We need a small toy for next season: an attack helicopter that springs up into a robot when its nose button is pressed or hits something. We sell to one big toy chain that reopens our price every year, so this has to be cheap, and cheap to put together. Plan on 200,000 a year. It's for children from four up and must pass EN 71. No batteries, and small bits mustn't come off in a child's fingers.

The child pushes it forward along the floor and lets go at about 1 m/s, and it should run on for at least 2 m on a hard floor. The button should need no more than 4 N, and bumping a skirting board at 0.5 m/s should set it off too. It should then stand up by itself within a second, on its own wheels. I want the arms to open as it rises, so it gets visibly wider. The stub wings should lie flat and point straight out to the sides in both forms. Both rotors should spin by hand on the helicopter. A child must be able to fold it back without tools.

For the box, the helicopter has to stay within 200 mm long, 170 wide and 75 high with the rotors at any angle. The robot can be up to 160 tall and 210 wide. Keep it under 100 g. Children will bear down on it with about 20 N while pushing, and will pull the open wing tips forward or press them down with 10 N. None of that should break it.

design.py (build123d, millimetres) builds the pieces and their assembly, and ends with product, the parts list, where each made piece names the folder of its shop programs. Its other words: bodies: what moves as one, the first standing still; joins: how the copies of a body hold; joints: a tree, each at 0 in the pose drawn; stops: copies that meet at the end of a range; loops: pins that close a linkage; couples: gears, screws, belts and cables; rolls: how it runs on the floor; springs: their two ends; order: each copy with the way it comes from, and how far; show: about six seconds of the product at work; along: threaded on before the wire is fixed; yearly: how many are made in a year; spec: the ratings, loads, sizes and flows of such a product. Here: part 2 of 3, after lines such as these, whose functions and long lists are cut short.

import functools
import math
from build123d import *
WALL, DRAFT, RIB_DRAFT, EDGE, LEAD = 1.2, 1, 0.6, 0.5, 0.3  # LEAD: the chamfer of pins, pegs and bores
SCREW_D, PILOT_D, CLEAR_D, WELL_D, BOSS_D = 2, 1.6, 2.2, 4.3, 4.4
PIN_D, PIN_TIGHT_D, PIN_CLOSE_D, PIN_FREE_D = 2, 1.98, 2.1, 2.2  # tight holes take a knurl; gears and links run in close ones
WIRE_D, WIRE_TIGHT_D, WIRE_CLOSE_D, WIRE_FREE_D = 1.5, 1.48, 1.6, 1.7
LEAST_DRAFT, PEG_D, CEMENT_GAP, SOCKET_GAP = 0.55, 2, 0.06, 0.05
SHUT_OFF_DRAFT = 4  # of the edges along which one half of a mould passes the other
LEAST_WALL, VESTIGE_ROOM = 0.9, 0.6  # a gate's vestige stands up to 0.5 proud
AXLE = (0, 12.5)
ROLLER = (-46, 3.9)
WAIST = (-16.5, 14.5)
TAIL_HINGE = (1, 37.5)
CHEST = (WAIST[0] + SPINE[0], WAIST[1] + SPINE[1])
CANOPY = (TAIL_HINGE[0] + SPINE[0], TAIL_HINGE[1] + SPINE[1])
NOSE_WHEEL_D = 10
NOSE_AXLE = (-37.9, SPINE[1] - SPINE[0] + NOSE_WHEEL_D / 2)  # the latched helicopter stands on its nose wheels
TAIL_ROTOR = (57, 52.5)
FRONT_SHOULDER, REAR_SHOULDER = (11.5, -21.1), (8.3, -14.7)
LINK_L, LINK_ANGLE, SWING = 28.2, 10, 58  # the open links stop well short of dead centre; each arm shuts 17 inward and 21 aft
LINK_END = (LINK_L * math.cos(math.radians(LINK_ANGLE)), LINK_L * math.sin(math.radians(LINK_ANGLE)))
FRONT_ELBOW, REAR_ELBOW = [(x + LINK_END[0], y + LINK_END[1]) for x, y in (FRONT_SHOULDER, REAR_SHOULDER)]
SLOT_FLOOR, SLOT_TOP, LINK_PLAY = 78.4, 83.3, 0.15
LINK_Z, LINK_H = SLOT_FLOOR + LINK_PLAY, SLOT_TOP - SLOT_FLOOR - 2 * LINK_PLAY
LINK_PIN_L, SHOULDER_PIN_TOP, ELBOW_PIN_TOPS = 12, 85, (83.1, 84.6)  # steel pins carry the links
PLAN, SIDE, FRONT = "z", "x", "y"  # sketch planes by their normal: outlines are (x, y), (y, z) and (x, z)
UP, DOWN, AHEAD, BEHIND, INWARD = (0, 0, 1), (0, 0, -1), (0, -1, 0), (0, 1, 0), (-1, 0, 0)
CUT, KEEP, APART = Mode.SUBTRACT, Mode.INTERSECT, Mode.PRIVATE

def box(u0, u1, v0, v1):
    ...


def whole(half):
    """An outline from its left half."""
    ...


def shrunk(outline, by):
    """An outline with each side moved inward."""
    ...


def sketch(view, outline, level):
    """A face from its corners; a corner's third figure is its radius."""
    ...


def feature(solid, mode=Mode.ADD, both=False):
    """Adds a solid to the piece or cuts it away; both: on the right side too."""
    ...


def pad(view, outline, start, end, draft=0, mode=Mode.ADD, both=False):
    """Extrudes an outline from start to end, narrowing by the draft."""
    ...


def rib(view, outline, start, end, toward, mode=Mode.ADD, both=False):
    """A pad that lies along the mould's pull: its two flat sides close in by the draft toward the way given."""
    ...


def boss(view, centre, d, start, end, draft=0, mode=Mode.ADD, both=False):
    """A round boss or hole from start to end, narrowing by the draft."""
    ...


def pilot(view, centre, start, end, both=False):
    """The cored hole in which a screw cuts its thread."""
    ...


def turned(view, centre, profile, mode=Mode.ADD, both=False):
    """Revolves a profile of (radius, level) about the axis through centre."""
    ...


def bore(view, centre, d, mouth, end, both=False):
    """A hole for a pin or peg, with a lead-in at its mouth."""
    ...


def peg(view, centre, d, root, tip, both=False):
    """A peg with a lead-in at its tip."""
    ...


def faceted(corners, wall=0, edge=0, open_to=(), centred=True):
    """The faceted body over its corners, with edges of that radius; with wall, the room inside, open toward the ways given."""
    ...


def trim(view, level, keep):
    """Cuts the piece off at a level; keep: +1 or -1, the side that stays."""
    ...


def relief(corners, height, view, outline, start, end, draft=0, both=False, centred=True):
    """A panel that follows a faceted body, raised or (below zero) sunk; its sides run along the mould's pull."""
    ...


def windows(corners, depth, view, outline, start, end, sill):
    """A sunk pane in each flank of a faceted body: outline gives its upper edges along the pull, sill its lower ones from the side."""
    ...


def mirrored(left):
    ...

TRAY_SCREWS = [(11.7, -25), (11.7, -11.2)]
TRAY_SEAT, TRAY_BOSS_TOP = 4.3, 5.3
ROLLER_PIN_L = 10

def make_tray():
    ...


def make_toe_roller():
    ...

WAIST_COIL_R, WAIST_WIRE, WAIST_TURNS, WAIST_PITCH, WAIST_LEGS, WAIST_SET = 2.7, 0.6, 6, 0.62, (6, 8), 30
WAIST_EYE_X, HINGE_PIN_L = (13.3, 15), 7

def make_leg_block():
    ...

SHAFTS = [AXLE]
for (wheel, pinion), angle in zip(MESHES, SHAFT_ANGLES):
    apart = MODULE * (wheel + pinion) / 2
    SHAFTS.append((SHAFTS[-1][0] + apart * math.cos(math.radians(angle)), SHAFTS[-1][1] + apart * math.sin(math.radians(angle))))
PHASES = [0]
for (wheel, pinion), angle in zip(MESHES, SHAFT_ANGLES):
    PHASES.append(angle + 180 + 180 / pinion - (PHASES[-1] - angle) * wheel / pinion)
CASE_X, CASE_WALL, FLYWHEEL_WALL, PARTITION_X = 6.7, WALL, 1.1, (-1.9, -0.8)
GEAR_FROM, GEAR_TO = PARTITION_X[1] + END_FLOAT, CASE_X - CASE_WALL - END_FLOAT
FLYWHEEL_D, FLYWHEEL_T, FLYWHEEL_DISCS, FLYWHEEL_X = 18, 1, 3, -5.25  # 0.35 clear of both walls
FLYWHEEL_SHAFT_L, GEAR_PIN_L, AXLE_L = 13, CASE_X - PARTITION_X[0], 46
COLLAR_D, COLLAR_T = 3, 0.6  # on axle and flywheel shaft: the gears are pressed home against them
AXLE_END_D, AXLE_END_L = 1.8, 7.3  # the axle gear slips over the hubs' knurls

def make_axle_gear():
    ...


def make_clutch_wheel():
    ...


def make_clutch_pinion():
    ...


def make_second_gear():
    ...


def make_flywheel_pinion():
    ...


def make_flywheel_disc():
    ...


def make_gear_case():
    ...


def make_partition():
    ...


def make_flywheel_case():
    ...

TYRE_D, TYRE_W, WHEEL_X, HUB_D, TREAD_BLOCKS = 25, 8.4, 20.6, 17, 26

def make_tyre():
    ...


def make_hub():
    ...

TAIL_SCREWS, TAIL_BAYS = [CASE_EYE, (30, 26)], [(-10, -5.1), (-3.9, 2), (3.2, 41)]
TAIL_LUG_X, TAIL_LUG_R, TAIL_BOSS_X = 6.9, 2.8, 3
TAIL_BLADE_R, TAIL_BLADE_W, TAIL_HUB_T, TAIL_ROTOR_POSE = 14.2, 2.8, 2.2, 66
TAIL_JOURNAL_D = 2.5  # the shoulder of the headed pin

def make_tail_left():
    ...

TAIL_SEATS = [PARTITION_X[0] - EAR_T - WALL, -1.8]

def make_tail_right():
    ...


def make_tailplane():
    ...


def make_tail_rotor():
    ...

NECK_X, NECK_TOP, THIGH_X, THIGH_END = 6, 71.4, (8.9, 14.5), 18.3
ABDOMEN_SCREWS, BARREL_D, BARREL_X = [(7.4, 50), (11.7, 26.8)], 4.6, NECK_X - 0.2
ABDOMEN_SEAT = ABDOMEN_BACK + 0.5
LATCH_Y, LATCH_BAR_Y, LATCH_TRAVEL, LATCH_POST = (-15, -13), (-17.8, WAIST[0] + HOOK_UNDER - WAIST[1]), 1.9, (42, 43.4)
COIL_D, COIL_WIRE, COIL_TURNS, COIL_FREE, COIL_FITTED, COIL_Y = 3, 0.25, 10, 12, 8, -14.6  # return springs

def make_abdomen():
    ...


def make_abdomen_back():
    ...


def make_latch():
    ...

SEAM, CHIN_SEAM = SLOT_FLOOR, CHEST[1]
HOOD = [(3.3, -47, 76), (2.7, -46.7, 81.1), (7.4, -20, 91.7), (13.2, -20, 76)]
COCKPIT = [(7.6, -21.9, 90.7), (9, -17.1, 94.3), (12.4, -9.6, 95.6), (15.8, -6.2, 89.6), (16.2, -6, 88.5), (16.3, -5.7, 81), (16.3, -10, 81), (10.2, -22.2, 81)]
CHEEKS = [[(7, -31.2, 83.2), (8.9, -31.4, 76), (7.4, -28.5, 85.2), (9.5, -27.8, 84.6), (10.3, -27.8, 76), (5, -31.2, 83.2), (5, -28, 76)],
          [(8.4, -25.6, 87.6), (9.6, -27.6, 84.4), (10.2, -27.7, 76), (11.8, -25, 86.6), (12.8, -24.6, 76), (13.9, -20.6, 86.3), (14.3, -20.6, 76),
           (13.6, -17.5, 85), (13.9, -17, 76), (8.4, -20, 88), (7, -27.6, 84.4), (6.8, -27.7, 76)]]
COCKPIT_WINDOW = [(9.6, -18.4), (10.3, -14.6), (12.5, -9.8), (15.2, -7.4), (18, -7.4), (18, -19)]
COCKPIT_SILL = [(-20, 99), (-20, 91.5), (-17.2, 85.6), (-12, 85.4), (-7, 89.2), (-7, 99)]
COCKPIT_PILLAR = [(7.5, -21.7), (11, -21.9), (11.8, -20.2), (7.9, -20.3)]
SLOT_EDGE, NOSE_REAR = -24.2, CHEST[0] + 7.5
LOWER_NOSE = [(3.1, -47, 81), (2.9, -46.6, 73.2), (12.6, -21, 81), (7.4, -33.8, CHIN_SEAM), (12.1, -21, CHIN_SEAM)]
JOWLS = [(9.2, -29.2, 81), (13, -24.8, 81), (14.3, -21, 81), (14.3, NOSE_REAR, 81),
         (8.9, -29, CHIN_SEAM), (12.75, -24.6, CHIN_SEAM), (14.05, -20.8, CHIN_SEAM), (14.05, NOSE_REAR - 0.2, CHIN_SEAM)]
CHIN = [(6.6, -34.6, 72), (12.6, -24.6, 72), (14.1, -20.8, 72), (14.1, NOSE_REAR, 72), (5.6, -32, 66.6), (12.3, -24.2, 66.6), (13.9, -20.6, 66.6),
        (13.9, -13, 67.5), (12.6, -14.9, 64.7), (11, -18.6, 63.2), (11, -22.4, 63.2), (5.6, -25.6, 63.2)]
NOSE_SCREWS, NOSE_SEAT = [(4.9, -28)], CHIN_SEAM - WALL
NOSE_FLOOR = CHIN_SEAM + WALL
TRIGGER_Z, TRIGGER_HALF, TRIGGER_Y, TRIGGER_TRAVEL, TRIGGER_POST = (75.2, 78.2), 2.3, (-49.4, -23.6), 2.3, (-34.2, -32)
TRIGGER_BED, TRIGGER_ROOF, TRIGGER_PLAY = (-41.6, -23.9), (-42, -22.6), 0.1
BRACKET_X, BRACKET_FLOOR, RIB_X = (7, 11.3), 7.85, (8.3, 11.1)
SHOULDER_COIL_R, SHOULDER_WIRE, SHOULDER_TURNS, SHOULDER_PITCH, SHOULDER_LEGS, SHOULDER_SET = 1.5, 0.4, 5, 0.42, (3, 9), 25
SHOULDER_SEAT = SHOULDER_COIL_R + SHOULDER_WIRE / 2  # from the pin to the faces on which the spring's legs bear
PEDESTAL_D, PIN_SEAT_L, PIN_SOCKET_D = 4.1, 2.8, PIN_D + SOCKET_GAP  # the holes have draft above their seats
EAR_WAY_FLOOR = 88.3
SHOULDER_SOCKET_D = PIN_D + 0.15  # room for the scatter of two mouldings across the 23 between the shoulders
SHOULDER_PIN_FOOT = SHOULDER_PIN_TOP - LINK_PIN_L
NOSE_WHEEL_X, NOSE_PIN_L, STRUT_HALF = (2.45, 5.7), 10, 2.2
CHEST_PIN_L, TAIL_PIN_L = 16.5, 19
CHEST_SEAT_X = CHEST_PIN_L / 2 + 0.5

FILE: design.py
def make_upper_nose():
    with BuildPart() as nose:
        feature(faceted(HOOD, edge=EDGE))
        feature(faceted(COCKPIT, edge=0.3))
        for corners in CHEEKS:
            feature(faceted(corners, edge=EDGE, centred=False), both=True)
        relief(COCKPIT, 0.4, PLAN, COCKPIT_PILLAR, 85, 90.2, RIB_DRAFT, both=True)
        feature(faceted(HOOD, WALL, open_to=[DOWN, BEHIND]), CUT)
        feature(faceted(COCKPIT, WALL + 0.2, open_to=[DOWN, BEHIND, UP, (0, -0.6, 0.8), (0, 0.87, 0.5)]), CUT)
        pad(PLAN, whole([(6.7, -21), (7.9, -15)]), 80, 99, mode=CUT)
        trim(PLAN, SEAM, 1)
        # Brackets of the canopy's hinge
        y, z = CANOPY
        inside = faceted(COCKPIT, 0.2)
        rib(SIDE, [(-9.8, SLOT_TOP), (-10, 94.8), (y - 2.6, z + 2.6), (y + 2.6, z + 2.6, 2.4), (y + 2.5, z - 2.6, 2), (-7, SLOT_TOP)], *BRACKET_X, DOWN, both=True)
        feature(pad(PLAN, box(*RIB_X, -22, -9), 96, SLOT_TOP, RIB_DRAFT, APART) & inside, both=True)
        feature(pad(PLAN, box(10, 17, -11.3, -9.9), 96, SLOT_TOP, RIB_DRAFT, APART) & inside, both=True)
        bore(SIDE, CANOPY, PIN_TIGHT_D, BRACKET_X[1], BRACKET_FLOOR, both=True)
        for at in (FRONT_SHOULDER, REAR_SHOULDER):
            feature(boss(PLAN, at, 4.6, 96, SLOT_TOP, RIB_DRAFT, APART) & inside, both=True)
            bore(PLAN, at, SHOULDER_SOCKET_D, SLOT_TOP, SHOULDER_PIN_TOP + 0.2, both=True)
        boss(PLAN, REAR_SHOULDER, 1.6, SHOULDER_PIN_TOP, 87.4, LEAST_DRAFT, CUT, both=True)
        # Webs from the rear sockets to the cockpit's rim; way for the head's ears
        feature(pad(PLAN, [(6.4, -15.7), (7.5, -18.4), (8.6, -18.4), (8.6, -16.4)], 96, SLOT_TOP, RIB_DRAFT, APART) & inside, both=True)
        pad(PLAN, box(-7.3, 7.3, -18.6, -11), 96, EAR_WAY_FLOOR, SHUT_OFF_DRAFT, CUT)
        # Side windows, slots of the links
        windows(COCKPIT, 0.4, PLAN, COCKPIT_WINDOW, 97, 85, COCKPIT_SILL)
        pad(PLAN, box(-20, 20, SLOT_EDGE - 0.01, 0), SEAM, SLOT_TOP, RIB_DRAFT, CUT)
        # Screw bosses, and a rib that holds down the trigger's spring and its tail
        under_hood = faceted(HOOD, 0.5, open_to=[DOWN])
        for at in NOSE_SCREWS:
            feature(boss(PLAN, at, BOSS_D + 0.2, 90, 78, RIB_DRAFT, APART) & under_hood, both=True)
            boss(PLAN, at, BOSS_D - 0.1, 78, NOSE_FLOOR, RIB_DRAFT, both=True)
            pilot(PLAN, at, NOSE_FLOOR, 80.5, both=True)
        feature(pad(PLAN, box(-0.75, 0.75, *TRIGGER_ROOF), 91, SEAM, RIB_DRAFT, APART) & under_hood)
    return nose.part


def make_lower_nose():
    with BuildPart() as nose:
        feature(faceted(LOWER_NOSE, edge=0.3))
        feature(faceted(JOWLS, edge=0.3))
        y, z = NOSE_AXLE
        pad(PLAN, box(-STRUT_HALF, STRUT_HALF, y - 2.7, y + 2.4), 72.4, z - 1.8, DRAFT)
        feature(faceted(LOWER_NOSE, WALL, open_to=[UP]), CUT)
        feature(faceted(JOWLS, WALL, open_to=[UP]), CUT)
        trim(PLAN, SEAM, -1)
        boss(SIDE, NOSE_AXLE, WIRE_FREE_D, -STRUT_HALF, STRUT_HALF, mode=CUT)
        pad(PLAN, box(-TRIGGER_HALF - 0.15, TRIGGER_HALF + 0.15, -48, -44), SEAM, TRIGGER_Z[0] - 0.1, RIB_DRAFT, CUT)
        # Rib under the trigger, its spring's post and its stop
        feature(pad(PLAN, box(-0.6, 0.6, *TRIGGER_BED), 70, TRIGGER_Z[0] - 0.1, RIB_DRAFT, APART) & faceted(LOWER_NOSE, 0.5))
        pad(PLAN, box(-1.4, 1.4, *TRIGGER_POST), NOSE_FLOOR - 0.3, TRIGGER_Z[1], RIB_DRAFT)
        # Pedestals, with blind holes in which the links' pins bottom
        for at, d in ((FRONT_SHOULDER, PEDESTAL_D + 0.3), (REAR_SHOULDER, PEDESTAL_D + 0.05)):
            boss(PLAN, at, d, NOSE_FLOOR - 0.3, SLOT_FLOOR, DRAFT, both=True)
            bore(PLAN, at, PIN_TIGHT_D, SLOT_FLOOR, SHOULDER_PIN_FOOT, both=True)
            boss(PLAN, at, PIN_TIGHT_D, SHOULDER_PIN_FOOT + PIN_SEAT_L, SLOT_FLOOR, -RIB_DRAFT, CUT, both=True)
        # Cheeks that guide the trigger's tail, and take the fixed legs of the shoulder springs
        seat = FRONT_SHOULDER[1] - SHOULDER_SEAT
        cheek = [(seat + 0.12, NOSE_FLOOR - 0.3), (seat - 0.02, SLOT_TOP + 0.3), (seat - 1.4, SLOT_TOP + 0.3), (seat - 2.2, SLOT_FLOOR), (seat - 2.3, NOSE_FLOOR - 0.3)]
        rib(SIDE, cheek, TRIGGER_HALF + TRIGGER_PLAY, TRIGGER_HALF + TRIGGER_PLAY + WALL, UP, both=True)
        # Way for the abdomen's neck, half seats of the chest pin
        pad(PLAN, box(-NECK_X - 0.35, NECK_X + 0.35, CHEST[0] - 2.65, 0), SEAM, CHIN_SEAM, RIB_DRAFT, CUT)
        pad(PLAN, whole([(NECK_X - 1, NOSE_REAR - 2), (NECK_X + 2, NOSE_REAR + 1)]), SEAM, CHIN_SEAM, SHUT_OFF_DRAFT, CUT)
        pad(PLAN, box(NECK_X + 0.25, 10, CHEST[0] - 2.2, CHEST[0] + 2.2), NOSE_FLOOR - 0.3, NOSE_FLOOR + 1.1, both=True)
        boss(SIDE, CHEST, PIN_FREE_D, -CHEST_SEAT_X, CHEST_SEAT_X, mode=CUT)
        for at in NOSE_SCREWS:
            boss(PLAN, at, CLEAR_D, CHIN_SEAM, NOSE_FLOOR, mode=CUT, both=True)
    return nose.part


def make_chin():
    with BuildPart() as chin:
        feature(faceted(CHIN, edge=EDGE))
        feature(faceted(CHIN, WALL, open_to=[UP]), CUT)
        # Screw wells, cheeks with the half seats of the chest pin, way for the abdomen's neck
        for at in NOSE_SCREWS:
            feature(boss(PLAN, at, 6.4, 62, CHIN_SEAM, DRAFT, APART) & faceted(CHIN, 0.5), both=True)
        feature(pad(PLAN, box(NECK_X, CHEST_SEAT_X + 1, CHEST[0] - 4, CHEST[0] + 8), 62, CHIN_SEAM, DRAFT, APART) & faceted(CHIN, 0.5), both=True)
        trim(PLAN, CHIN_SEAM, -1)
        pad(PLAN, box(-NECK_X - 0.4, NECK_X + 0.4, CHEST[0] - 3, 0), 62, CHIN_SEAM, DRAFT, CUT)
        boss(SIDE, CHEST, PIN_FREE_D, -CHEST_SEAT_X, CHEST_SEAT_X, mode=CUT)
        for at in NOSE_SCREWS:
            boss(PLAN, at, WELL_D + 0.1, 62, NOSE_SEAT, DRAFT, CUT, both=True)
            boss(PLAN, at, CLEAR_D, NOSE_SEAT, CHIN_SEAM, mode=CUT, both=True)
    return chin.part


def make_trigger():
    (front, rear), (low, high), half = TRIGGER_Y, TRIGGER_Z, TRIGGER_HALF
    with BuildPart() as trigger:
        pad(PLAN, whole([(half, front, 1), (half, -43), (2.8, -42.4), (2.8, -31.2), (half, -30.8), (half, rear)]), low, high, RIB_DRAFT)
        # Window of the spring, and the lug that ends the stroke
        pad(PLAN, box(-1.65, 1.65, TRIGGER_POST[0] - COIL_FITTED, TRIGGER_POST[1]), low, high, mode=CUT)
        pad(PLAN, box(-1.2, 1.2, TRIGGER_BED[0] - TRIGGER_TRAVEL - 1.2, TRIGGER_BED[0] - TRIGGER_TRAVEL), low, 74.4)
    return trigger.part


def make_nose_wheel():
    r, (inner, outer) = NOSE_WHEEL_D / 2, NOSE_WHEEL_X
    with BuildPart() as wheel:
        turned(PLAN, (0, 0), [(0, inner), (1.7, inner), (1.8, outer - 2), (r, outer - 1.9, 0.6), (r, outer - 0.3, 0.8), (0, outer + 0.2)])
        bore(PLAN, (0, 0), WIRE_TIGHT_D, inner, NOSE_PIN_L / 2)
    return wheel.part


# ---------------------------------------------------------------- shoulder links, about the shoulder's axis
EYE_D, LINK_WEB, LINK_LOW = 4.2, 1.9, 3.6
# The front link's tail meets the rear link's eye, 6.8 from the pivot: the stop of the open arm
REAR_EYE = Vector(REAR_SHOULDER) - Vector(FRONT_SHOULDER)
STOP_WAY = REAR_EYE.normalized().rotate(Axis.Z, math.degrees(math.asin(EYE_D / 2 / REAR_EYE.length)))
LINK_TAIL = [(STOP_WAY.X * along - STOP_WAY.Y * aside, STOP_WAY.Y * along + STOP_WAY.X * aside) for along, aside in ((3.9, 0), (7.6, 0), (7.6, 1.5), (0.8, 2.3))]
FRONT_LINK = [(-1.1, -2), (0, -2.8), (3, -2.8), (11, -1.4), (19.8, 3.2), (27.9, 4), (27.4, 6.8), (19, 6.4), (11, 4.8), (0, 2.9), *LINK_TAIL]
SPRING_POCKET = [(-3.6, -3), (-0.2, -3), (-0.2, -SHOULDER_SEAT), (3.2, -SHOULDER_SEAT), (10.7, -0.3), (18.4, 3.7), (18.2, 5.1), (11, 3.7), (0, 1.85), (-1, 1.85), (-3.6, -0.5)]
REAR_LINK = [(0, -1.7), (LINK_L / 2, -2), (LINK_L, -1.7), (LINK_L, 1.7), (LINK_L / 2, 2), (0, 1.7)]
REAR_LINK_RELIEF = 0.4  # its shank passes over the folded abdomen


def make_front_link_left():
    with BuildPart() as link:
        pad(PLAN, FRONT_LINK, 0, LINK_H, RIB_DRAFT)
        boss(PLAN, LINK_END, EYE_D, 0, LINK_H, RIB_DRAFT)
        # Pocket of the spring; the tail is lower for its fixed leg, and the elbow for the arm's roof
        pad(PLAN, SPRING_POCKET, LINK_H, LINK_WEB, mode=CUT)
        pad(PLAN, box(-9, -2, -3, 9), LINK_H, LINK_LOW, mode=CUT)
        boss(PLAN, LINK_END, 7, LINK_H, LINK_LOW, mode=CUT)
        bore(PLAN, (0, 0), PIN_CLOSE_D, 0, LINK_WEB)
        bore(PLAN, LINK_END, PIN_CLOSE_D, 0, LINK_LOW)
    return link.part


def make_front_link_right():
    return mirrored(make_front_link_left())


def make_rear_link():
    half = LINK_H / 2
    with BuildPart() as link:
        for face, shank in ((half, half), (-half, REAR_LINK_RELIEF - half)):
            pad(PLAN, REAR_LINK, 0, shank, DRAFT)
            pad(PLAN, box(3.6, LINK_L - 3.6, -0.5, 0.5), face / 3, face, mode=CUT)
            for x in (0, LINK_L):
                boss(PLAN, (x, 0), EYE_D, 0, face, DRAFT)
                bore(PLAN, (x, 0), PIN_CLOSE_D, face, 0)
    return link.part


# ---------------------------------------------------------------- left arm
ARM_X, POD_SEAM, POD_Y, BAR_UNDER = 34.1, 73.2, (-24, 3.5), 81.2
FIST = [(27.8, -52.3, 79), (33.5, -52.7, 79), (35.5, -48.6, 79), (31.4, -46.4, 79), (27.9, -50.2, 79),
        (27.95, -52.15, 85.8), (33.4, -52.55, 85.8), (35.3, -48.7, 85.8), (31.4, -46.6, 85.8), (28.05, -50.3, 85.8)]
BAR = [(31.2, -49.5, 79), (35.4, -49.5, 79), (38.4, -34, 79), (39.25, -17.6, 79), (33.9, -17.6, 79),
       (31.4, -49.3, 85.7), (35.2, -49.3, 85.6), (38.2, -34, 84.6), (39.1, -17.8, 84.5), (34.1, -31, 87.9), (34.1, -17.8, 87.45)]
SHOULDER = [(ARM_X - 0.1, -18.6, 71), (46.4, -18.6, 71), (46.4, 3.45, 71), (ARM_X - 0.1, 3.45, 71), (34.3, -18.3, 87.6), (34.3, -8, 86.9), (34.3, 3.65, 84.3),
            (39.4, -18.3, 84.7), (46.55, -18.4, 81.6), (46.53, 3.58, 79.7)]
COLUMN = [(36, -23.8, 76), (39.2, -23.8, 76), (41.6, -21.4, 76), (41.6, -16, 76), (36, -16, 76), (36, -23.6, 85.8), (39, -23.6, 84.3), (41.4, -21.3, 83.2), (41.4, -16.2, 83.4), (36, -16.2, 86)]
FAIRING = [(34.2, 2, 78.6), (46.4, 2, 78.2), (36.4, 9.4, 80.8), (34.2, 9.4, 80.8), (34.3, 2, 84.6), (46.3, 2, 79.8), (36.2, 9.3, 82.7), (34.3, 9.3, 83.3)]
ARM_FIN = [(-31.3, 86), (-30.2, 89.6), (-16.2, 89.6), (-14.6, 86)]
# The keel is the shut arm's catch. It stops on the abdomen's flank and drops in behind the tray's wall; it runs to the elbows without its taper
KEEL = [(32.2, -31), (33.5, -31), (32.4, -24), (32.4, -12.1), (31.5, -12.1), (31.05, -13.6), (31.05, -23)]
KEEL_Z, SKIRT_FLOOR = 69.2, (75.4, 76.6)
WING = [(45, -18.4), (89.4, -13), (90.4, -7.5), (87.6, -3.4), (45, 3.5)]
WING_TOP, WING_DROOP, WING_PITCH, WING_T = 81.6, 0.068, 0.09, 1.9
WING_TIP = [(87.9, -13.9), (89.7, -13.7), (90.8, -7.5), (89.2, -4.6), (87.9, -4.6)]
WING_BLISTER = [(47, -17.4), (50.4, -17), (50.4, -15.4), (47, -15.2)]
WING_RIVETS = [(56 + 3.6 * k, y + 0.35 * k) for k in range(6) for y in (-14.4, -11.2)]
SHOULDER_SEAM = [(41.8, -18), (42.3, -18), (42.5, -8), (44.7, 0.6), (44.2, 0.8), (42, -7.9)]
POD_NOSE = [(37.8, POD_Y[0], POD_SEAM), (46.3, POD_Y[0], POD_SEAM), (44.6, -23.85, 78.5), (37.8, -23.85, 78.5), (37.8, -17, POD_SEAM), (46.3, -17, POD_SEAM), (44.6, -17, 78.5), (37.8, -17, 78.5)]
POD = [(ARM_X, POD_Y[0], POD_SEAM), (46.3, POD_Y[0], POD_SEAM), (35.6, -23.85, 67.6), (43.5, -23.85, 67.6),
       (ARM_X, POD_Y[1], POD_SEAM), (46.55, POD_Y[1], POD_SEAM), (35.6, 1.5, 67.4), (43.7, 1.5, 67.4)]
INTAKE = [(35.7, POD_SEAM), (37.2, 69.9), (42, 69.9), (44.2, POD_SEAM), (42.7, 76.9), (39, 76.9), (39, POD_SEAM)]
SKIRT = [(31.9, -47.3, 81), (34.9, -47.3, 81), (38.2, -34, 81), (38.6, -24.2, 81), (31.9, -24.2, 81),
         (32, -47.1, 75.4), (34.2, -47.1, 75.4), (37.4, -34, 75.4), (37.7, -24.3, 75.4), (32, -24.3, 75.4)]
LINK_ROOM = [(26, -46), (32.8, -45.5), (36.9, -34), (37.4, -23.4), (38.8, -21.2), (39.7, -19), (39.7, -14), (37, -7.4), (26, -7.4)]
ELBOW_ROOFS = (LINK_Z + LINK_LOW + LINK_PLAY, SLOT_TOP)
ARM_SCREW, ARM_SEAT, ARM_STOP = (40.6, -5), POD_SEAM - WALL, 31.45
PYLON, RACK, RACK_UNDER = (59.6, -9), (78.6, -10), 73.2
RACK_PEG_D, RACK_PEG_FLAT, RACK_PEG_TOP = 3.7, 1.3, 76.4
MISSILE_Z, MISSILE_X, ROCKET_X = 72.3, 88.2, (75.3, 81.9)


def on_wing(outline, below):
    return [(x, y, WING_TOP - WING_DROOP * (x - 47) - WING_PITCH * (y + 18.5) - below) for x, y in outline]


def wing_layer(top, bottom, mode=Mode.ADD):
    feature(Solid.make_loft([Wire.make_polygon(ring) for ring in (bottom, top)], ruled=True), mode)


def rack_peg(gap, start, end, mode):
    """The missile rack's peg or its socket: round, with a flat that keeps the rack from twisting."""
    x, y = RACK
    flat = pad(PLAN, box(x - 3, x + 3, y - 3, y + RACK_PEG_FLAT + gap / 2), start, end, mode=APART)
    feature(boss(PLAN, RACK, RACK_PEG_D + gap, start, end, mode=APART) & flat, mode)


@functools.cache
def make_side_panel_left():
    with BuildPart() as panel:
        feature(faceted(FIST, edge=0.6, centred=False))
        feature(faceted(BAR, edge=0.4, centred=False))
        trim(PLAN, BAR_UNDER, 1)
        pad(PLAN, [(30, -44), (31.6, -44), (34.05, -33), (34.05, -17), (30, -17)], 90, BAR_UNDER, RIB_DRAFT, CUT)
        feature(faceted(SHOULDER, edge=0.3, centred=False))
        relief(SHOULDER, -0.2, PLAN, SHOULDER_SEAM, 79, 90, centred=False)
        feature(faceted(COLUMN, centred=False))
        feature(faceted(POD_NOSE, centred=False))
        pad(SIDE, [(-24.12, BAR_UNDER), (-24.02, POD_SEAM), (-23, POD_SEAM), (-23, BAR_UNDER)], 37.6, INTAKE[-1][0])
        feature(faceted(FAIRING, centred=False))
        rib(SIDE, ARM_FIN, 34.3, 35.8, UP)
        turned(PLAN, (38, -20.4), [(0, 83.5), (2.1, 83.5), (2, 86.3, 1), (0, 86.5)])
        for x in (29.2, 30.7, 32.2):  # fingers
            pad(PLAN, [(x - 0.55, -53.2), (x + 0.55, -53.2), (x, -51.6)], 87, BAR_UNDER, RIB_DRAFT, CUT)
        # Wing, with its tip rib, blister, panel lines, rivets and two pylons
        wing_layer(on_wing(shrunk(WING, 0.5), 0), on_wing(WING, 0.6))
        wing_layer(on_wing(WING, 0.6), on_wing(shrunk(WING, 0.6), WING_T))
        wing_layer(on_wing(shrunk(WING_TIP, 0.4), -0.4), on_wing(WING_TIP, 0.6))
        wing_layer(on_wing(WING_TIP, 0.6), on_wing(shrunk(WING_TIP, 0.4), WING_T + 0.2))
        wing_layer(on_wing(shrunk(WING_BLISTER, 0.5), -0.5), on_wing(WING_BLISTER, 0.1))
        for line in ([(48, -13.4), (77, -10.9), (77, -10.4), (48, -12.9)], [(48, -3.4), (77, -5.6), (77, -5.1), (48, -2.9)], [(77.4, -13.8), (77.9, -13.8), (77.9, -2.6), (77.4, -2.6)]):
            wing_layer(on_wing(line, -0.5), on_wing(line, 0.2), CUT)
        for x, y in WING_RIVETS:
            top = on_wing([(x, y)], 0)[0][2]
            boss(PLAN, (x, y), 0.7, top + 0.5, top - 0.25, mode=CUT)
        x, y = PYLON
        pad(PLAN, [(u, v, 2.4) for u, v in box(x - 2.6, x + 2.6, y - 6, y + 6)], 78.7, 73.5, DRAFT)
        pad(PLAN, [(u, v, 1.2) for u, v in box(x - 1.4, x + 1.4, y - 4.8, y + 4.8)], 73.5, 77.8, DRAFT, CUT)
        boss(PLAN, RACK, 5.7, 77.4, RACK_UNDER, DRAFT)
        rack_peg(CEMENT_GAP, RACK_UNDER, RACK_PEG_TOP + VESTIGE_ROOM, CUT)
        trim(PLAN, POD_SEAM, 1)
        # Rooms in the fist, for the links and for the pod's inner wall; screw boss and sockets of the pins
        pad(PLAN, [(29.4, -50.5), (33.2, -50.5), (33.9, -48.8), (31.6, -48)], BAR_UNDER, 84.4, DRAFT, CUT)
        feature(faceted(SHOULDER, WALL, open_to=[DOWN], centred=False) & pad(PLAN, box(30, 45.2, -20, 2.25), POD_SEAM, 90, DRAFT, APART), CUT)
        feature(faceted(POD_NOSE, WALL, open_to=[DOWN, INWARD, BEHIND], centred=False), CUT)
        pad(PLAN, LINK_ROOM, POD_SEAM, SLOT_TOP, RIB_DRAFT, CUT)
        pad(PLAN, box(30, 37.9, -26, -22), POD_SEAM, BAR_UNDER, DRAFT, CUT)
        pad(PLAN, box(30, 35.6, -22.5, 3.8), POD_SEAM, SLOT_FLOOR, DRAFT, CUT)
        feature(boss(PLAN, ARM_SCREW, BOSS_D + 0.2, 85, POD_SEAM, DRAFT, APART) & faceted(SHOULDER, 0.5, centred=False))
        pilot(PLAN, ARM_SCREW, POD_SEAM, 80.5)
        boss(PLAN, FRONT_ELBOW, EYE_D + 0.6, POD_SEAM, ELBOW_ROOFS[0], RIB_DRAFT, CUT)
        for at, roof, top in zip((FRONT_ELBOW, REAR_ELBOW), ELBOW_ROOFS, ELBOW_PIN_TOPS):
            feature(boss(PLAN, at, 4.5, 89, roof, RIB_DRAFT, APART) & faceted(SHOULDER, 0.5, centred=False))
            bore(PLAN, at, PIN_SOCKET_D, roof, top + 0.2)
        pad(FRONT, INTAKE, POD_Y[0] - 1, POD_Y[0] + 0.5, mode=CUT)
    return panel.part


@functools.cache
def make_pod_left():
    with BuildPart() as pod:
        feature(faceted(SKIRT, centred=False))
        pad(PLAN, [(30, -46.1), (33.2, -46.1), (36.75, -34), (37.2, -23), (30, -23)], 82, SKIRT_FLOOR[1], 3, CUT)
        # Keel
        pad(PLAN, KEEL, SKIRT_FLOOR[1] - 0.1, KEEL_Z, RIB_DRAFT)
        pad(FRONT, [(31.6, KEEL_Z), (32.5, KEEL_Z + 1.4), (32.5, KEEL_Z)], -23.3, -11, mode=CUT)
        pad(PLAN, box(32, 35.2, -24.6, -23.2), 75.6, 70.2, DRAFT)
        pad(PLAN, box(32, 34.6, -24.5, -13), SKIRT_FLOOR[0], SKIRT_FLOOR[1] - 0.1)
        pad(PLAN, box(ARM_STOP, 32.5, -40, -36), 75.5, 76.5)  # meets the chest when the arm is shut
        feature(faceted(POD, centred=False))
        feature(faceted(POD, WALL, open_to=[UP], centred=False) & pad(PLAN, box(30, 50, POD_Y[0] + 1.7, 5), POD_SEAM + 1, 66, DRAFT, APART), CUT)
        pad(PLAN, [(ARM_X, -24.6), (37.6, -24.6), (37.6, -22.9), (35.3, -22.9), (35.3, POD_Y[1]), (ARM_X, POD_Y[1])], POD_SEAM, SLOT_FLOOR, DRAFT)
        pad(FRONT, INTAKE, POD_Y[0] - 1, POD_Y[0] + 0.5, mode=CUT)
        for x in (37.3, 39.9, 42.5):  # muzzles
            feature(boss(FRONT, (x, POD_SEAM), 1.6, POD_Y[0] + 0.6, POD_Y[0] + 0.1, mode=APART) & faceted(POD, centred=False))
        # Lead-in for the tray's rim under the pod's rear half
        pad(FRONT, [(35.1, 68.7), (36.7, 67.2), (35.1, 67.2)], -10, POD_Y[1], mode=CUT)
        # Pedestals, with blind holes in which the links' pins bottom; screw well
        for at, top in zip((FRONT_ELBOW, REAR_ELBOW), ELBOW_PIN_TOPS):
            feature(boss(PLAN, at, PEDESTAL_D, 66, POD_SEAM, LEAST_DRAFT, APART) & faceted(POD, 0.7, open_to=[UP], centred=False))
            boss(PLAN, at, PEDESTAL_D - 0.25, POD_SEAM, SLOT_FLOOR, LEAST_DRAFT)
            bore(PLAN, at, PIN_TIGHT_D, SLOT_FLOOR, top - LINK_PIN_L)
        feature(boss(PLAN, ARM_SCREW, 6.6, 66, POD_SEAM, DRAFT, APART) & faceted(POD, 0.5, open_to=[UP], centred=False))
        boss(PLAN, ARM_SCREW, WELL_D + 0.2, 66, ARM_SEAT, DRAFT, CUT)
        boss(PLAN, ARM_SCREW, CLEAR_D, ARM_SEAT, POD_SEAM, mode=CUT)
    return pod.part


@functools.cache
def make_missiles_left():
    z = MISSILE_Z
    with BuildPart() as rack:
        turned(FRONT, (MISSILE_X, z + 0.8), [(0, -28), (0.8, -27.6), (1.9, -22), (2.25, -17), (2.25, -5), (1.7, -1.7), (0, -1.5)])
        pad(PLAN, [(MISSILE_X - 2, -9), (MISSILE_X + 2, -9), (MISSILE_X + 3.9, -5), (MISSILE_X + 3.9, -2), (MISSILE_X - 3.9, -2), (MISSILE_X - 3.9, -5)], z + 0.2, z + 1.4)
        pad(SIDE, [(-9, z - 1.2), (-7.5, z - 2.9), (-2, z - 2.9), (-2, z + 3.9), (-3.2, z + 3.9), (-5, z + 2.8)], MISSILE_X - 0.6, MISSILE_X + 0.6)
        for x in ROCKET_X:
            turned(FRONT, (x, z - 0.3), [(0, -24.8), (1.2, -24.6, 0.8), (1.55, -19.8), (2.15, -19.2), (2.15, -4.2), (0, -4)])
            for y in (-18, -13.5, -9):  # clamps
                pad(PLAN, box(x - 0.9, x + 0.9, y, y + 2.2), z + 1, z + 2.5, 10)
        pad(PLAN, box(ROCKET_X[0] + 0.4, ROCKET_X[1] - 0.4, -19.2, -4.5), z - 1.5, z - 3.2, 15)
        pad(PLAN, box(*ROCKET_X, -19.2, -4.5), z - 1.5, z - 0.3)
        pad(PLAN, box(ROCKET_X[1], MISSILE_X, -17, -10), z - 0.7, z + 1.2)
        # Post, cored from below; its shoulder and its peg are both cemented to the wing
        boss(PLAN, RACK, 5.4, z - 1.6, RACK_UNDER)
        boss(PLAN, RACK, 5.9, RACK_UNDER, 77, mode=CUT)
        boss(PLAN, RACK, 2.4, z - 3.2, RACK_UNDER - WALL, DRAFT, CUT)
        rack_peg(0, RACK_UNDER, RACK_PEG_TOP, Mode.ADD)
        chamfer(rack.faces().sort_by(Axis.Z).filter_by(lambda face: abs(face.center().Z - RACK_PEG_TOP) < 0.01)[0].edges(), LEAD)
    return rack.part


def make_side_panel_right():
    return mirrored(make_side_panel_left())


def make_pod_right():
    return mirrored(make_pod_left())


def make_missiles_right():
    return mirrored(make_missiles_left())

# ---------------------------------------------------------------- canopy, head and main rotor
CANOPY_RIM = [(-5, 120), (-5, 79), (-8, 75.5), (-8, 47), (-5, 33), (30, 33), (30, 120)]
CABIN = [(17.9, -9, 93.7), (17.4, -9, 80), (13.2, -9, 31.8), (11.4, 1.9, 100.7), (9.5, 8.3, 92.8), (9.2, 9.3, 80), (8.5, 9.3, 64), (7.4, 5.8, 41), (8.7, 3.7, 35.4)]
# The nacelle's underside runs straight to the rim, along the mould's pull
NACELLE = [(15.6, -11, 76), (14.9, -11, 45.5), (14.9, 2.6, 74), (14.2, 1.6, 46.2), (11.5, 6.2, 73.5), (10.5, 4.4, 46.4), (12.6, 0.8, 78.4), (12.9, -11, 79), (5, 4.2, 77), (5, 3, 47), (5, -11, 79), (5, -11, 45.5)]
DECK = [(9.6, 62.8), (5.4, 55), (3.9, 38), (3.9, 30), (15, 30), (15, 62.8)]  # the roof drops behind the mast
GLAZING = [(-3.7, 112.3), (-2.8, 113.2), (0.7, 108.6), (2, 100), (0.6, 100), (-0.7, 108)]
GLAZING_PLAN = [(11.5, 99), (8.5, 108.5), (6.2, 113.4)]
SIDE_WINDOW = [(10.1, 92.6), (10, 84.4), (13, 82.6), (17, 82.6), (17, 95.8), (11.5, 95.8)]
SIDE_SILL = [(12, 81), (3, 81), (-1.8, 87), (-1.4, 90.6), (3.4, 96.4), (12, 96.4)]
WINDOW_FRAME = [(9.9, 93.4), (9.7, 83.4), (13.1, 81.2), (15.2, 86.6), (15.1, 91), (12.9, 96.9), (11.3, 96.9)]
DOOR_SILL = [(14.6, 84.4), (15.9, 86), (16.1, 92.6), (15.6, 92.6), (15.4, 86.4), (14.6, 85.6)]
DOOR_STUDS = [(10.5, 81.2), (15.2, 81)]
# Band of the exhaust, ring and cross of the intake; the cross's level bar is a step
NACELLE_BARS = [(box(9, 17, 48.6, 49.8), 9), (box(9, 17, 72.4, 73.6), 9), (box(12.3, 13.4, 73, 80), 9), (box(9, 17, 73, 78.8), 1.5)]
ROTOR_Z, MAST_TOP, MAST_D, BLADE_T, ROTOR_PLAY = 71.5, 14.2, 9.4, 1.4, 0.15
BAR_HUB_D, BAR_HUB_T = 12, 2.2
BLADE_RADII, BLADE_W, BLADE_POSES = (65, 65), 9.6, (134, 56.5)  # lower and upper bar; folded, both stay behind the pressed button
CROSSING = BLADE_POSES[0] - BLADE_POSES[1]
SPINDLE_D, CAP_PEG_D, DOG_W, DOG_H = 6, 3.8, 2, 0.8
# The helicopter's rotor rests on four toes, one for each blade. They slide off two ramps on the mast, so that no blade stops within 20 degrees of the tail
RAMP_R, RAMP_H, RAMP_SLOPE, TOE_SLOPE = (3.3, 4.5), 0.65, 30, 45
BAR_Y = MAST_TOP + 2 * RAMP_H + 0.05  # the lower hub's underside, with the toes lifted over the ramps
SPINDLE_TOP = BAR_Y + 2 * BAR_HUB_T + ROTOR_PLAY
HEAD_RIM, CHIN_SCREW, CHIN_SEAT = -3.9, (0, 96.8), -9.3
HEAD = [(5.8, -1, 95), (6, -1, 107.8), (3.6, -1, 110.4), (5.6, -8, 107.4), (3, -8.6, 109.4), (2.2, -10.7, 106.9), (2.2, -10.5, 101), (5.5, -8, 99.5), (4.8, -8.4, 95.6), (2, -9.7, 95.4)]
NECK = [(5.4, -1, 87.5), (5.4, -1, 98), (5.1, -7, 87.8), (5.1, -7, 98), (2.8, -9.2, 88), (2.8, -9.2, 98)]
HEAD_EAR = [(-5.6, 111), (-3.6, 111), (-1.2, 105), (-2.6, 100.2), (-5.2, 100.2), (-6.4, 104.4)]
EAR_PLATE = [(-1.5, 103.9), (-2.6, 100.2), (-5.2, 100.2), (-6.2, 103.7)]
HEAD_KEY = box(-4.45, 4.45, 103, 104.2)  # it fills the head's width, and keeps it straight on its one screw


def make_canopy():
    mast = (0, ROTOR_Z)
    with BuildPart() as canopy:
        feature(faceted(CABIN, edge=0.6))
        pad(SIDE, DECK, -20, 20, mode=CUT)
        # Frame, sill and pane of each door, and two studs behind it
        relief(CABIN, 0.25, FRONT, WINDOW_FRAME, -6, 10, both=True)
        relief(CABIN, 0.2, FRONT, DOOR_SILL, -6, 10, both=True)
        windows(CABIN, 0.3, FRONT, SIDE_WINDOW, 11, -3, SIDE_SILL)
        for x, z in DOOR_STUDS:
            relief(CABIN, 0.3, FRONT, [(u, v, 0.3) for u, v in box(x - 0.35, x + 0.35, z - 0.6, z + 0.6)], -6, 10, both=True)
        feature(faceted(NACELLE, edge=2.2, centred=False), both=True)
        for outline, top in NACELLE_BARS:
            feature(pad(FRONT, outline, -9, top, RIB_DRAFT, APART) & faceted(NACELLE, -0.22, 2.42, centred=False), both=True)
        turned(FRONT, mast, [(0, 8), (7.6, 8), (7.4, 12.3, 0.8), (MAST_D / 2 + 0.1, 12.3), (MAST_D / 2, MAST_TOP),
                             (SPINDLE_D / 2, MAST_TOP), (SPINDLE_D / 2 - 0.055, SPINDLE_TOP), (0, SPINDLE_TOP)])
        half = RAMP_H / math.tan(math.radians(RAMP_SLOPE))
        pad(PLAN, [(-half, MAST_TOP), (half, MAST_TOP), (0, MAST_TOP + RAMP_H)], ROTOR_Z - RAMP_R[1], ROTOR_Z + RAMP_R[1])
        pad(SIDE, CANOPY_RIM, -16.3, 16.3, mode=KEEP)
        feature(faceted(CABIN, WALL, open_to=[AHEAD, DOWN, (0, -0.53, 0.85)]) - pad(SIDE, shrunk(DECK, -WALL), -20, 20, mode=APART), CUT)
        feature(faceted(NACELLE, WALL, 1, open_to=[AHEAD], centred=False), CUT, both=True)
        boss(FRONT, mast, 12.6, 6, 11.1, DRAFT, CUT)
        boss(FRONT, mast, 6.6, 11, MAST_TOP - WALL, DRAFT, CUT)
        boss(FRONT, mast, CAP_PEG_D + CEMENT_GAP, 11, SPINDLE_TOP, mode=CUT)
        feature(pad(SIDE, GLAZING, -13, 13, mode=APART) & pad(FRONT, whole(GLAZING_PLAN), -5, 3, DRAFT, APART))
        # Post and key of the head
        feature(boss(FRONT, CHIN_SCREW, BOSS_D + 0.2, 8, CHIN_SEAT + WALL, DRAFT, APART) & faceted(CABIN, 0.5, open_to=[AHEAD, (0, -0.53, 0.85)]))
        boss(FRONT, CHIN_SCREW, BOSS_D - 0.1, -2, CHIN_SEAT + WALL, DRAFT)
        pilot(FRONT, CHIN_SCREW, CHIN_SEAT + WALL, 1)
        pad(FRONT, HEAD_KEY, 0.8, -6.5, RIB_DRAFT)
        # Bearing ribs and pin holes of both hinges, way for the tail's lug
        for (y, z), x, roof in ((CANOPY, BRACKET_X[1] + 0.15, 9), (TAIL_HINGE, TAIL_LUG_X + 0.2, 3.5)):
            feature(pad(FRONT, box(x, 17, z - 2.3, z + 2.3), roof, y - 2.3, RIB_DRAFT, APART) & faceted(CABIN, 0.5), both=True)
        pad(FRONT, box(-TAIL_LUG_X - 0.4, TAIL_LUG_X + 0.4, 30, TAIL_HINGE[1] + 3.6), -9, 10, RIB_DRAFT, CUT)
        boss(SIDE, CANOPY, PIN_FREE_D, -18, 18, mode=CUT)
        boss(SIDE, TAIL_HINGE, PIN_TIGHT_D, -18, 18, mode=CUT)
    return canopy.part


def make_head():
    with BuildPart() as head:
        feature(faceted(HEAD, edge=1.2))
        feature(faceted(NECK, edge=1))
        # Crest, crown plates, brow with its jewel, visor slats, eyes and mouth guard
        rib(SIDE, [(HEAD_RIM, 109), (HEAD_RIM, 110.7), (-7, 110.3), (-10.2, 108.6), (-10.9, 106.8), (-9, 106.5)], -1.4, 1.4, AHEAD)
        rib(SIDE, [(HEAD_RIM, 108), (HEAD_RIM, 110.35), (-6.8, 110), (-8.7, 108.9), (-8.7, 107.5)], 2, 3.9, AHEAD, both=True)
        relief(HEAD, 0.2, FRONT, [(1.5, 106.3), (5, 106.7), (4.8, 107.4), (1.5, 107)], -12, -6, both=True)
        pad(FRONT, whole([(1.5, 102.6), (1, 106)]), -10, -11.1, 10)
        pad(FRONT, whole([(0.6, 103.6), (0.45, 105.3)]), -11.2, -10.8, mode=CUT)
        for z in (103.5, 105):
            relief(HEAD, 0.25, FRONT, [(2.2, z), (5, z + 0.4), (5, z + 1.2), (2.2, z + 0.8)], -12, -6, both=True)
        relief(HEAD, -0.4, FRONT, [(1.2, 101.3), (5, 101.6), (5, 102.8), (1.8, 102.6)], -12, -7, both=True)
        relief(HEAD, 0.45, FRONT, whole([(2.4, 99), (4.6, 98), (4.8, 100.6), (1, 101)]), -12, -6)
        # Studs on the cheeks
        turned(FRONT, (5.2, 99), [(0, -7.8), (1.3, -7.6, 1), (1.35, HEAD_RIM), (0, HEAD_RIM)], both=True)
        trim(FRONT, HEAD_RIM, -1)
        rib(SIDE, HEAD_EAR, 5.1, 6.4, AHEAD, both=True)
        rib(SIDE, EAR_PLATE, 5.6, 6.7, AHEAD, both=True)
        feature(faceted(HEAD, WALL, open_to=[BEHIND]) & pad(FRONT, box(-4.6, 4.6, 90, 112), -8.1, 0, mode=APART), CUT)
        feature(faceted(NECK, WALL - 0.1, open_to=[BEHIND]), CUT)
        boss(FRONT, CHIN_SCREW, WELL_D - 0.2, -12, CHIN_SEAT, mode=CUT)
        boss(FRONT, CHIN_SCREW, CLEAR_D, CHIN_SEAT, -7, mode=CUT)
    return head.part


def rotor_bar(radius):
    """Two blades, flush with the top of their hub."""
    half = BLADE_W / 2
    with BuildSketch(Plane.XY.offset(BAR_HUB_T - BLADE_T), mode=APART) as blades:
        for turn in (0, 180):
            blade = sketch(PLAN, [(4, -half + 2.4), (10, -half + 2.4), (12.5, -half), (radius, -half, 4), (radius, half, 4), (2, half)], 0)
            add(blade.rotate(Axis.Z, turn))
    extrude(blades.sketch, BLADE_T, dir=UP)
    boss(PLAN, (0, 0), BAR_HUB_D, 0, BAR_HUB_T)


def make_lower_rotor_bar():
    half = RAMP_H / math.tan(math.radians(TOE_SLOPE))
    with BuildPart() as bar:
        rotor_bar(BLADE_RADII[0])
        bore(PLAN, (0, 0), SPINDLE_D + 0.2, BAR_HUB_T, 0)
        # Toes, and the notches that take the upper bar's dogs
        toe = pad(SIDE, [(-half, 0), (half, 0), (0, -RAMP_H)], *RAMP_R, mode=APART)
        for turn in (0, CROSSING, 180, CROSSING + 180):
            feature(toe.rotate(Axis.Z, turn))
        notch = pad(PLAN, box(-7, 7, -(DOG_W + CEMENT_GAP) / 2, (DOG_W + CEMENT_GAP) / 2), BAR_HUB_T - DOG_H - 0.1, BAR_HUB_T, mode=APART)
        feature(notch.rotate(Axis.Z, CROSSING), CUT)
    return bar.part


def make_upper_rotor_bar():
    with BuildPart() as bar:
        rotor_bar(BLADE_RADII[1])
        # Dogs, which key it to the lower bar
        pad(PLAN, box(-5.8, 5.8, -DOG_W / 2, DOG_W / 2), 0, -DOG_H)
        bore(PLAN, (0, 0), SPINDLE_D + 0.2, BAR_HUB_T, -DOG_H)
    return bar.part


def make_rotor_cap():
    with BuildPart() as cap:
        for size, z in ((1, 0), (0.995, 0.9), (0.82, 1.9), (0.4, 2.6)):
            with BuildSketch(Plane.XY.offset(z)):
                Ellipse(5.6 * size, 9 * size)
        loft()
        # Pockets, one of which takes the vestige of the spindle's gate
        pad(PLAN, box(-3.3, 3.3, -0.9, 0.9), 0, VESTIGE_ROOM, DRAFT, CUT)
        # Peg; it is cemented in the spindle, and the cap on the spindle's end
        peg(PLAN, (0, 0), CAP_PEG_D, VESTIGE_ROOM, -5.5)
        boss(PLAN, (0, 0), 1.7, -5.5, 0.6, LEAST_DRAFT, CUT)
    return cap.part


# ---------------------------------------------------------------- pins, springs and screws, along z
def make_pin(d, length):
    with BuildPart() as pin:
        Cylinder(d / 2, length)
        chamfer(pin.edges().filter_by(GeomType.CIRCLE), LEAD)
    return pin.part


def shaft_profile(d, length, collar, end_d=0, end_l=0):
    """A shaft about its middle, with a collar that starts at a level, and thinner ends."""
    r, tip, end = d / 2, (end_d or d) / 2, length / 2
    steps = [(r, end - end_l - LEAD), (tip, end - end_l)] if end_d else []
    upper = [*steps, (tip, end - LEAD), (tip - LEAD, end), (0, end)]
    return [*((a, -z) for a, z in reversed(upper)), (r, collar), (COLLAR_D / 2, collar), (COLLAR_D / 2, collar + COLLAR_T), (r, collar + COLLAR_T), *upper]


AXLE_PROFILE = shaft_profile(PIN_D, AXLE_L, GEAR_FROM, AXLE_END_D, AXLE_END_L)
FLYWHEEL_SHAFT_PROFILE = shaft_profile(WIRE_D, FLYWHEEL_SHAFT_L, GEAR_TO - COLLAR_T)


def make_axle():
    with BuildPart() as axle:
        turned(PLAN, (0, 0), AXLE_PROFILE)
    return axle.part


def make_flywheel_shaft():
    with BuildPart() as shaft:
        turned(PLAN, (0, 0), FLYWHEEL_SHAFT_PROFILE)
    return shaft.part


def make_roller_pin():
    return make_pin(WIRE_D, ROLLER_PIN_L)


def make_link_pin():
    return make_pin(PIN_D, LINK_PIN_L)


def make_chest_pin():
    return make_pin(PIN_D, CHEST_PIN_L)


def make_hinge_pin():
    return make_pin(PIN_D, HINGE_PIN_L)


def make_tail_pin():
    return make_pin(PIN_D, TAIL_PIN_L)


def make_gear_pin():
    return make_pin(WIRE_D, GEAR_PIN_L)


def make_nose_axle():
    return make_pin(WIRE_D, NOSE_PIN_L)


HEADED_L, HEADED_D, HEADED_H, JOURNAL_L = 6, 4, 0.7, TAIL_HUB_T + 2 * ROTOR_PLAY  # the journal's shoulder stops on the fin, and leaves the rotor its play
HEADED_PIN = [(0, -HEADED_L), (PIN_D / 2 - LEAD, -HEADED_L), (PIN_D / 2, LEAD - HEADED_L), (PIN_D / 2, -JOURNAL_L), (TAIL_JOURNAL_D / 2, -JOURNAL_L), (TAIL_JOURNAL_D / 2, 0),
              (HEADED_D / 2, 0), (HEADED_D / 2, HEADED_H - 0.3), (HEADED_D / 2 - 0.5, HEADED_H), (0, HEADED_H)]


def make_headed_pin():
    with BuildPart() as pin:
        turned(PLAN, (0, 0), HEADED_PIN)
    return pin.part


def make_return_spring():
    with BuildPart() as spring:
        with BuildSketch():
            Circle(COIL_D / 2)
            Circle(COIL_D / 2 - COIL_WIRE, mode=CUT)
        extrude(amount=COIL_FITTED)
    return spring.part


def spring_path(radius, pitch, turns, legs, hand):
    """The centre line of a torsion spring: both legs lie along y at x = hand * radius, and the coil rises along z."""
    coil = Edge.make_helix(pitch, pitch * turns, radius)
    path = Wire([Edge.make_line(coil @ 0 + Vector(AHEAD) * legs[0], coil @ 0), coil, Edge.make_line(coil @ 1, coil @ 1 + Vector(BEHIND) * legs[1])])
    return path if hand > 0 else path.mirror(Plane.YZ)


def torsion_spring(wire, radius, pitch, turns, legs):
    path = spring_path(radius, pitch, turns, legs, 1)
    with BuildPart() as spring:
        with BuildSketch(Plane(path @ 0, z_dir=path % 0)):
            Circle(wire / 2)
        sweep(path=path)
    return spring.part


WAIST_SPRING = (WAIST_COIL_R, WAIST_PITCH, WAIST_TURNS, WAIST_LEGS)
SHOULDER_SPRING = (SHOULDER_COIL_R, SHOULDER_PITCH, SHOULDER_TURNS, SHOULDER_LEGS)


def make_waist_spring_left():
    return torsion_spring(WAIST_WIRE, *WAIST_SPRING)


def make_waist_spring_right():
    return mirrored(make_waist_spring_left())


def make_shoulder_spring_left():
    return mirrored(make_shoulder_spring_right())


def make_shoulder_spring_right():
    return torsion_spring(SHOULDER_WIRE, *SHOULDER_SPRING)


def make_screw(length):
    with BuildPart() as screw:
        turned(PLAN, (0, 0), [(0, -length), (0.2, -length), (SCREW_D / 2, 1.6 - length), (SCREW_D / 2, 0), (1.9, 0), (1.9, 0.96), (1.3, 1.66), (0, 1.66)])
        with Locations((0, 0, 1.66)):
            for turn in (0, 90):
                Box(2.2, 0.5, 1.6, rotation=(0, 0, turn), mode=CUT)
    return screw.part


# ---------------------------------------------------------------- places
def along_x(at, x=0, side=1, turn=0):
    """A round piece's z along +x (or -x), its x along +y (or -y)."""
    return Location(Plane((x, *at), (0, side, 0), (side, 0, 0))) * Rot(0, 0, turn)


def along_y(at, y, side=1, turn=0):
    return Location(Plane((at[0], y, at[1]), (1, 0, 0), (0, side, 0))) * Rot(0, 0, turn)


SIDES = (1, -1)
WAIST_SPRING_AT = [along_x(WAIST, side * 9, side) for side in SIDES]
SHOULDER_SPRING_AT = [Pos(side * FRONT_SHOULDER[0], FRONT_SHOULDER[1], LINK_Z + LINK_WEB + 0.25) * Rot(0, 0, 90 * side) for side in SIDES]
RETURN_SPRING_AT = [Pos(0, COIL_Y, LATCH_POST[1]), along_y((0, sum(TRIGGER_Z) / 2), TRIGGER_POST[0], -1)]
BAR_AT = [along_y((0, ROTOR_Z), BAR_Y + k * BAR_HUB_T, turn=-angle) for k, angle in enumerate(BLADE_POSES)]
TAIL_ROTOR_X = TAIL_BOSS_X + ROTOR_PLAY
LINK_PINS = [(FRONT_SHOULDER, SHOULDER_PIN_TOP), (REAR_SHOULDER, SHOULDER_PIN_TOP), *zip((FRONT_ELBOW, REAR_ELBOW), ELBOW_PIN_TOPS)]

if __name__ == "__main__":
    screw, long_screw, rear_link = make_screw(6), make_screw(10), make_rear_link()
    hub, tyre, nose_wheel, disc = make_hub(), make_tyre(), make_nose_wheel(), make_flywheel_disc()
    gear_pin, hinge_pin, link_pin, return_spring = make_gear_pin(), make_hinge_pin(), make_link_pin(), make_return_spring()
    assembly = Compound(children=[
        Location() * make_tray(),  # Tray-1
        Location() * make_leg_block(),  # Leg block-1
        along_x(ROLLER) * make_toe_roller(),  # Toe roller-1
        along_x(ROLLER) * make_roller_pin(),  # Roller pin-1
        *[Pos(side * x, y, TRAY_SEAT) * Rot(180, 0, 0) * screw for x, y in TRAY_SCREWS for side in SIDES],  # Screw
        Location() * make_gear_case(),  # Gear case-1
        Location() * make_partition(),  # Partition-1
        Location() * make_flywheel_case(),  # Flywheel case-1
        *[along_x(at, CASE_X - GEAR_PIN_L / 2) * gear_pin for at in SHAFTS[1:3]],  # Gear pin
        along_x(AXLE) * make_axle(),  # Axle-1
        along_x(SHAFTS[0], turn=PHASES[0]) * make_axle_gear(),  # Axle gear-1
        along_x(SHAFTS[1], turn=PHASES[1]) * make_clutch_pinion(),  # Clutch pinion-1
        along_x(SHAFTS[1], turn=PHASES[1]) * make_clutch_wheel(),  # Clutch wheel-1
        along_x(SHAFTS[2], turn=PHASES[2]) * make_second_gear(),  # Second gear-1
        along_x(SHAFTS[3], turn=PHASES[3]) * make_flywheel_pinion(),  # Flywheel pinion-1
        along_x(SHAFTS[3]) * make_flywheel_shaft(),  # Flywheel shaft-1
        *[along_x(SHAFTS[3], FLYWHEEL_X + k * FLYWHEEL_T) * disc for k in range(FLYWHEEL_DISCS)],  # Flywheel disc
        *[along_x(AXLE, side * WHEEL_X, side) * hub for side in SIDES],  # Hub
        *[along_x(AXLE, side * WHEEL_X, side) * tyre for side in SIDES],  # Tyre
        Location() * make_tail_left(),  # Tail left-1
        Location() * make_tail_right(),  # Tail right-1
        Location() * make_tailplane(),  # Tailplane-1
        along_x(TAIL_SCREWS[0], TAIL_SEATS[0], -1) * long_screw,  # Tail screw-1
        along_x(TAIL_SCREWS[1], TAIL_SEATS[1], -1) * screw,  # Screw-5
        along_x(TAIL_ROTOR, TAIL_ROTOR_X, turn=TAIL_ROTOR_POSE) * make_tail_rotor(),  # Tail rotor-1
        along_x(TAIL_ROTOR, TAIL_ROTOR_X + TAIL_HUB_T + ROTOR_PLAY) * make_headed_pin(),  # Headed pin-1
        *[along_x(WAIST, side * (WAIST_EYE_X[1] - HINGE_PIN_L / 2), side) * hinge_pin for side in SIDES],  # Hinge pin
        WAIST_SPRING_AT[0] * make_waist_spring_left(),  # Waist spring left-1
        WAIST_SPRING_AT[1] * make_waist_spring_right(),  # Waist spring right-1
        Location() * make_abdomen(),  # Abdomen-1
        Location() * make_abdomen_back(),  # Abdomen back-1
        *[along_y((side * x, z), ABDOMEN_SEAT) * screw for x, z in ABDOMEN_SCREWS for side in SIDES],  # Screw
        Location() * make_latch(),  # Latch-1
        *[place * return_spring for place in RETURN_SPRING_AT],  # Return spring
        along_x(CHEST) * make_chest_pin(),  # Chest pin-1
        Location() * make_upper_nose(),  # Upper nose-1
        Location() * make_lower_nose(),  # Lower nose-1
        Location() * make_chin(),  # Chin-1
        *[Pos(side * x, y, NOSE_SEAT) * Rot(180, 0, 0) * long_screw for x, y in NOSE_SCREWS for side in SIDES],  # Nose screw
        Location() * make_trigger(),  # Trigger-1
        along_x(NOSE_AXLE) * make_nose_axle(),  # Nose axle-1
        *[along_x(NOSE_AXLE, 0, side) * nose_wheel for side in SIDES],  # Nose wheel
        *[Pos(side * x, y, top - LINK_PIN_L / 2) * link_pin for side in SIDES for (x, y), top in LINK_PINS],  # Link pin
        Pos(*FRONT_SHOULDER, LINK_Z) * make_front_link_left(),  # Front link left-1
        Pos(-FRONT_SHOULDER[0], FRONT_SHOULDER[1], LINK_Z) * make_front_link_right(),  # Front link right-1
        *[Pos(side * REAR_SHOULDER[0], REAR_SHOULDER[1], LINK_Z + LINK_H / 2) * Rot(0, 0, 90 - side * (90 - LINK_ANGLE)) * rear_link for side in SIDES],  # Rear link
        SHOULDER_SPRING_AT[0] * make_shoulder_spring_left(),  # Shoulder spring left-1
        SHOULDER_SPRING_AT[1] * make_shoulder_spring_right(),  # Shoulder spring right-1
        Location() * make_side_panel_left(),  # Side panel left-1
        Location() * make_side_panel_right(),  # Side panel right-1
        Location() * make_pod_left(),  # Pod left-1
        Location() * make_pod_right(),  # Pod right-1
        *[Pos(side * ARM_SCREW[0], ARM_SCREW[1], ARM_SEAT) * Rot(180, 0, 0) * screw for side in SIDES],  # Screw
        Location() * make_missiles_left(),  # Missiles left-1
        Location() * make_missiles_right(),  # Missiles right-1
        Location() * make_canopy(),  # Canopy-1
        *[along_x(CANOPY, side * (BRACKET_FLOOR + HINGE_PIN_L / 2), side) * hinge_pin for side in SIDES],  # Hinge pin
        along_x(TAIL_HINGE) * make_tail_pin(),  # Tail pin-1
        Location() * make_head(),  # Head-1
        along_y(CHIN_SCREW, CHIN_SEAT, -1, 20) * screw,  # Screw-12
        BAR_AT[0] * make_lower_rotor_bar(),  # Lower rotor bar-1
        BAR_AT[1] * make_upper_rotor_bar(),  # Upper rotor bar-1
        along_y((0, ROTOR_Z), SPINDLE_TOP) * make_rotor_cap(),  # Rotor cap-1
    ])

SAND, BLACK = "#dcb27e plastic", "black plastic"
MADE = {
    ("ABS", SAND): ["Tray", "Leg block", "Hub", "Tail left", "Tail right", "Tailplane", "Abdomen", "Abdomen back", "Upper nose", "Lower nose", "Chin", "Side panel left",
                    "Side panel right", "Pod left", "Pod right", "Missiles left", "Missiles right", "Canopy", "Head", "Lower rotor bar", "Upper rotor bar"],
    ("ABS", BLACK): ["Toe roller", "Tail rotor", "Nose wheel", "Rotor cap"],
    ("ABS", "dark grey plastic"): ["Gear case", "Partition", "Flywheel case"],
    ("acetal (POM)", BLACK): ["Latch", "Trigger", "Front link left", "Front link right", "Rear link"],
    ("acetal (POM)", "white plastic"): ["Axle gear", "Clutch pinion", "Clutch wheel", "Second gear", "Flywheel pinion"],
    ("TPE", "black rubber"): ["Tyre"],
    ("steel DC01", "zinc steel"): ["Flywheel disc"],
    ("cold-heading steel C10C", "nickel"): ["Axle", "Flywheel shaft", "Gear pin", "Nose axle", "Headed pin", "Chest pin", "Hinge pin", "Tail pin", "Roller pin", "Link pin"],
    ("spring steel", "steel"): ["Waist spring left", "Waist spring right", "Shoulder spring left", "Shoulder spring right", "Return spring"],
}
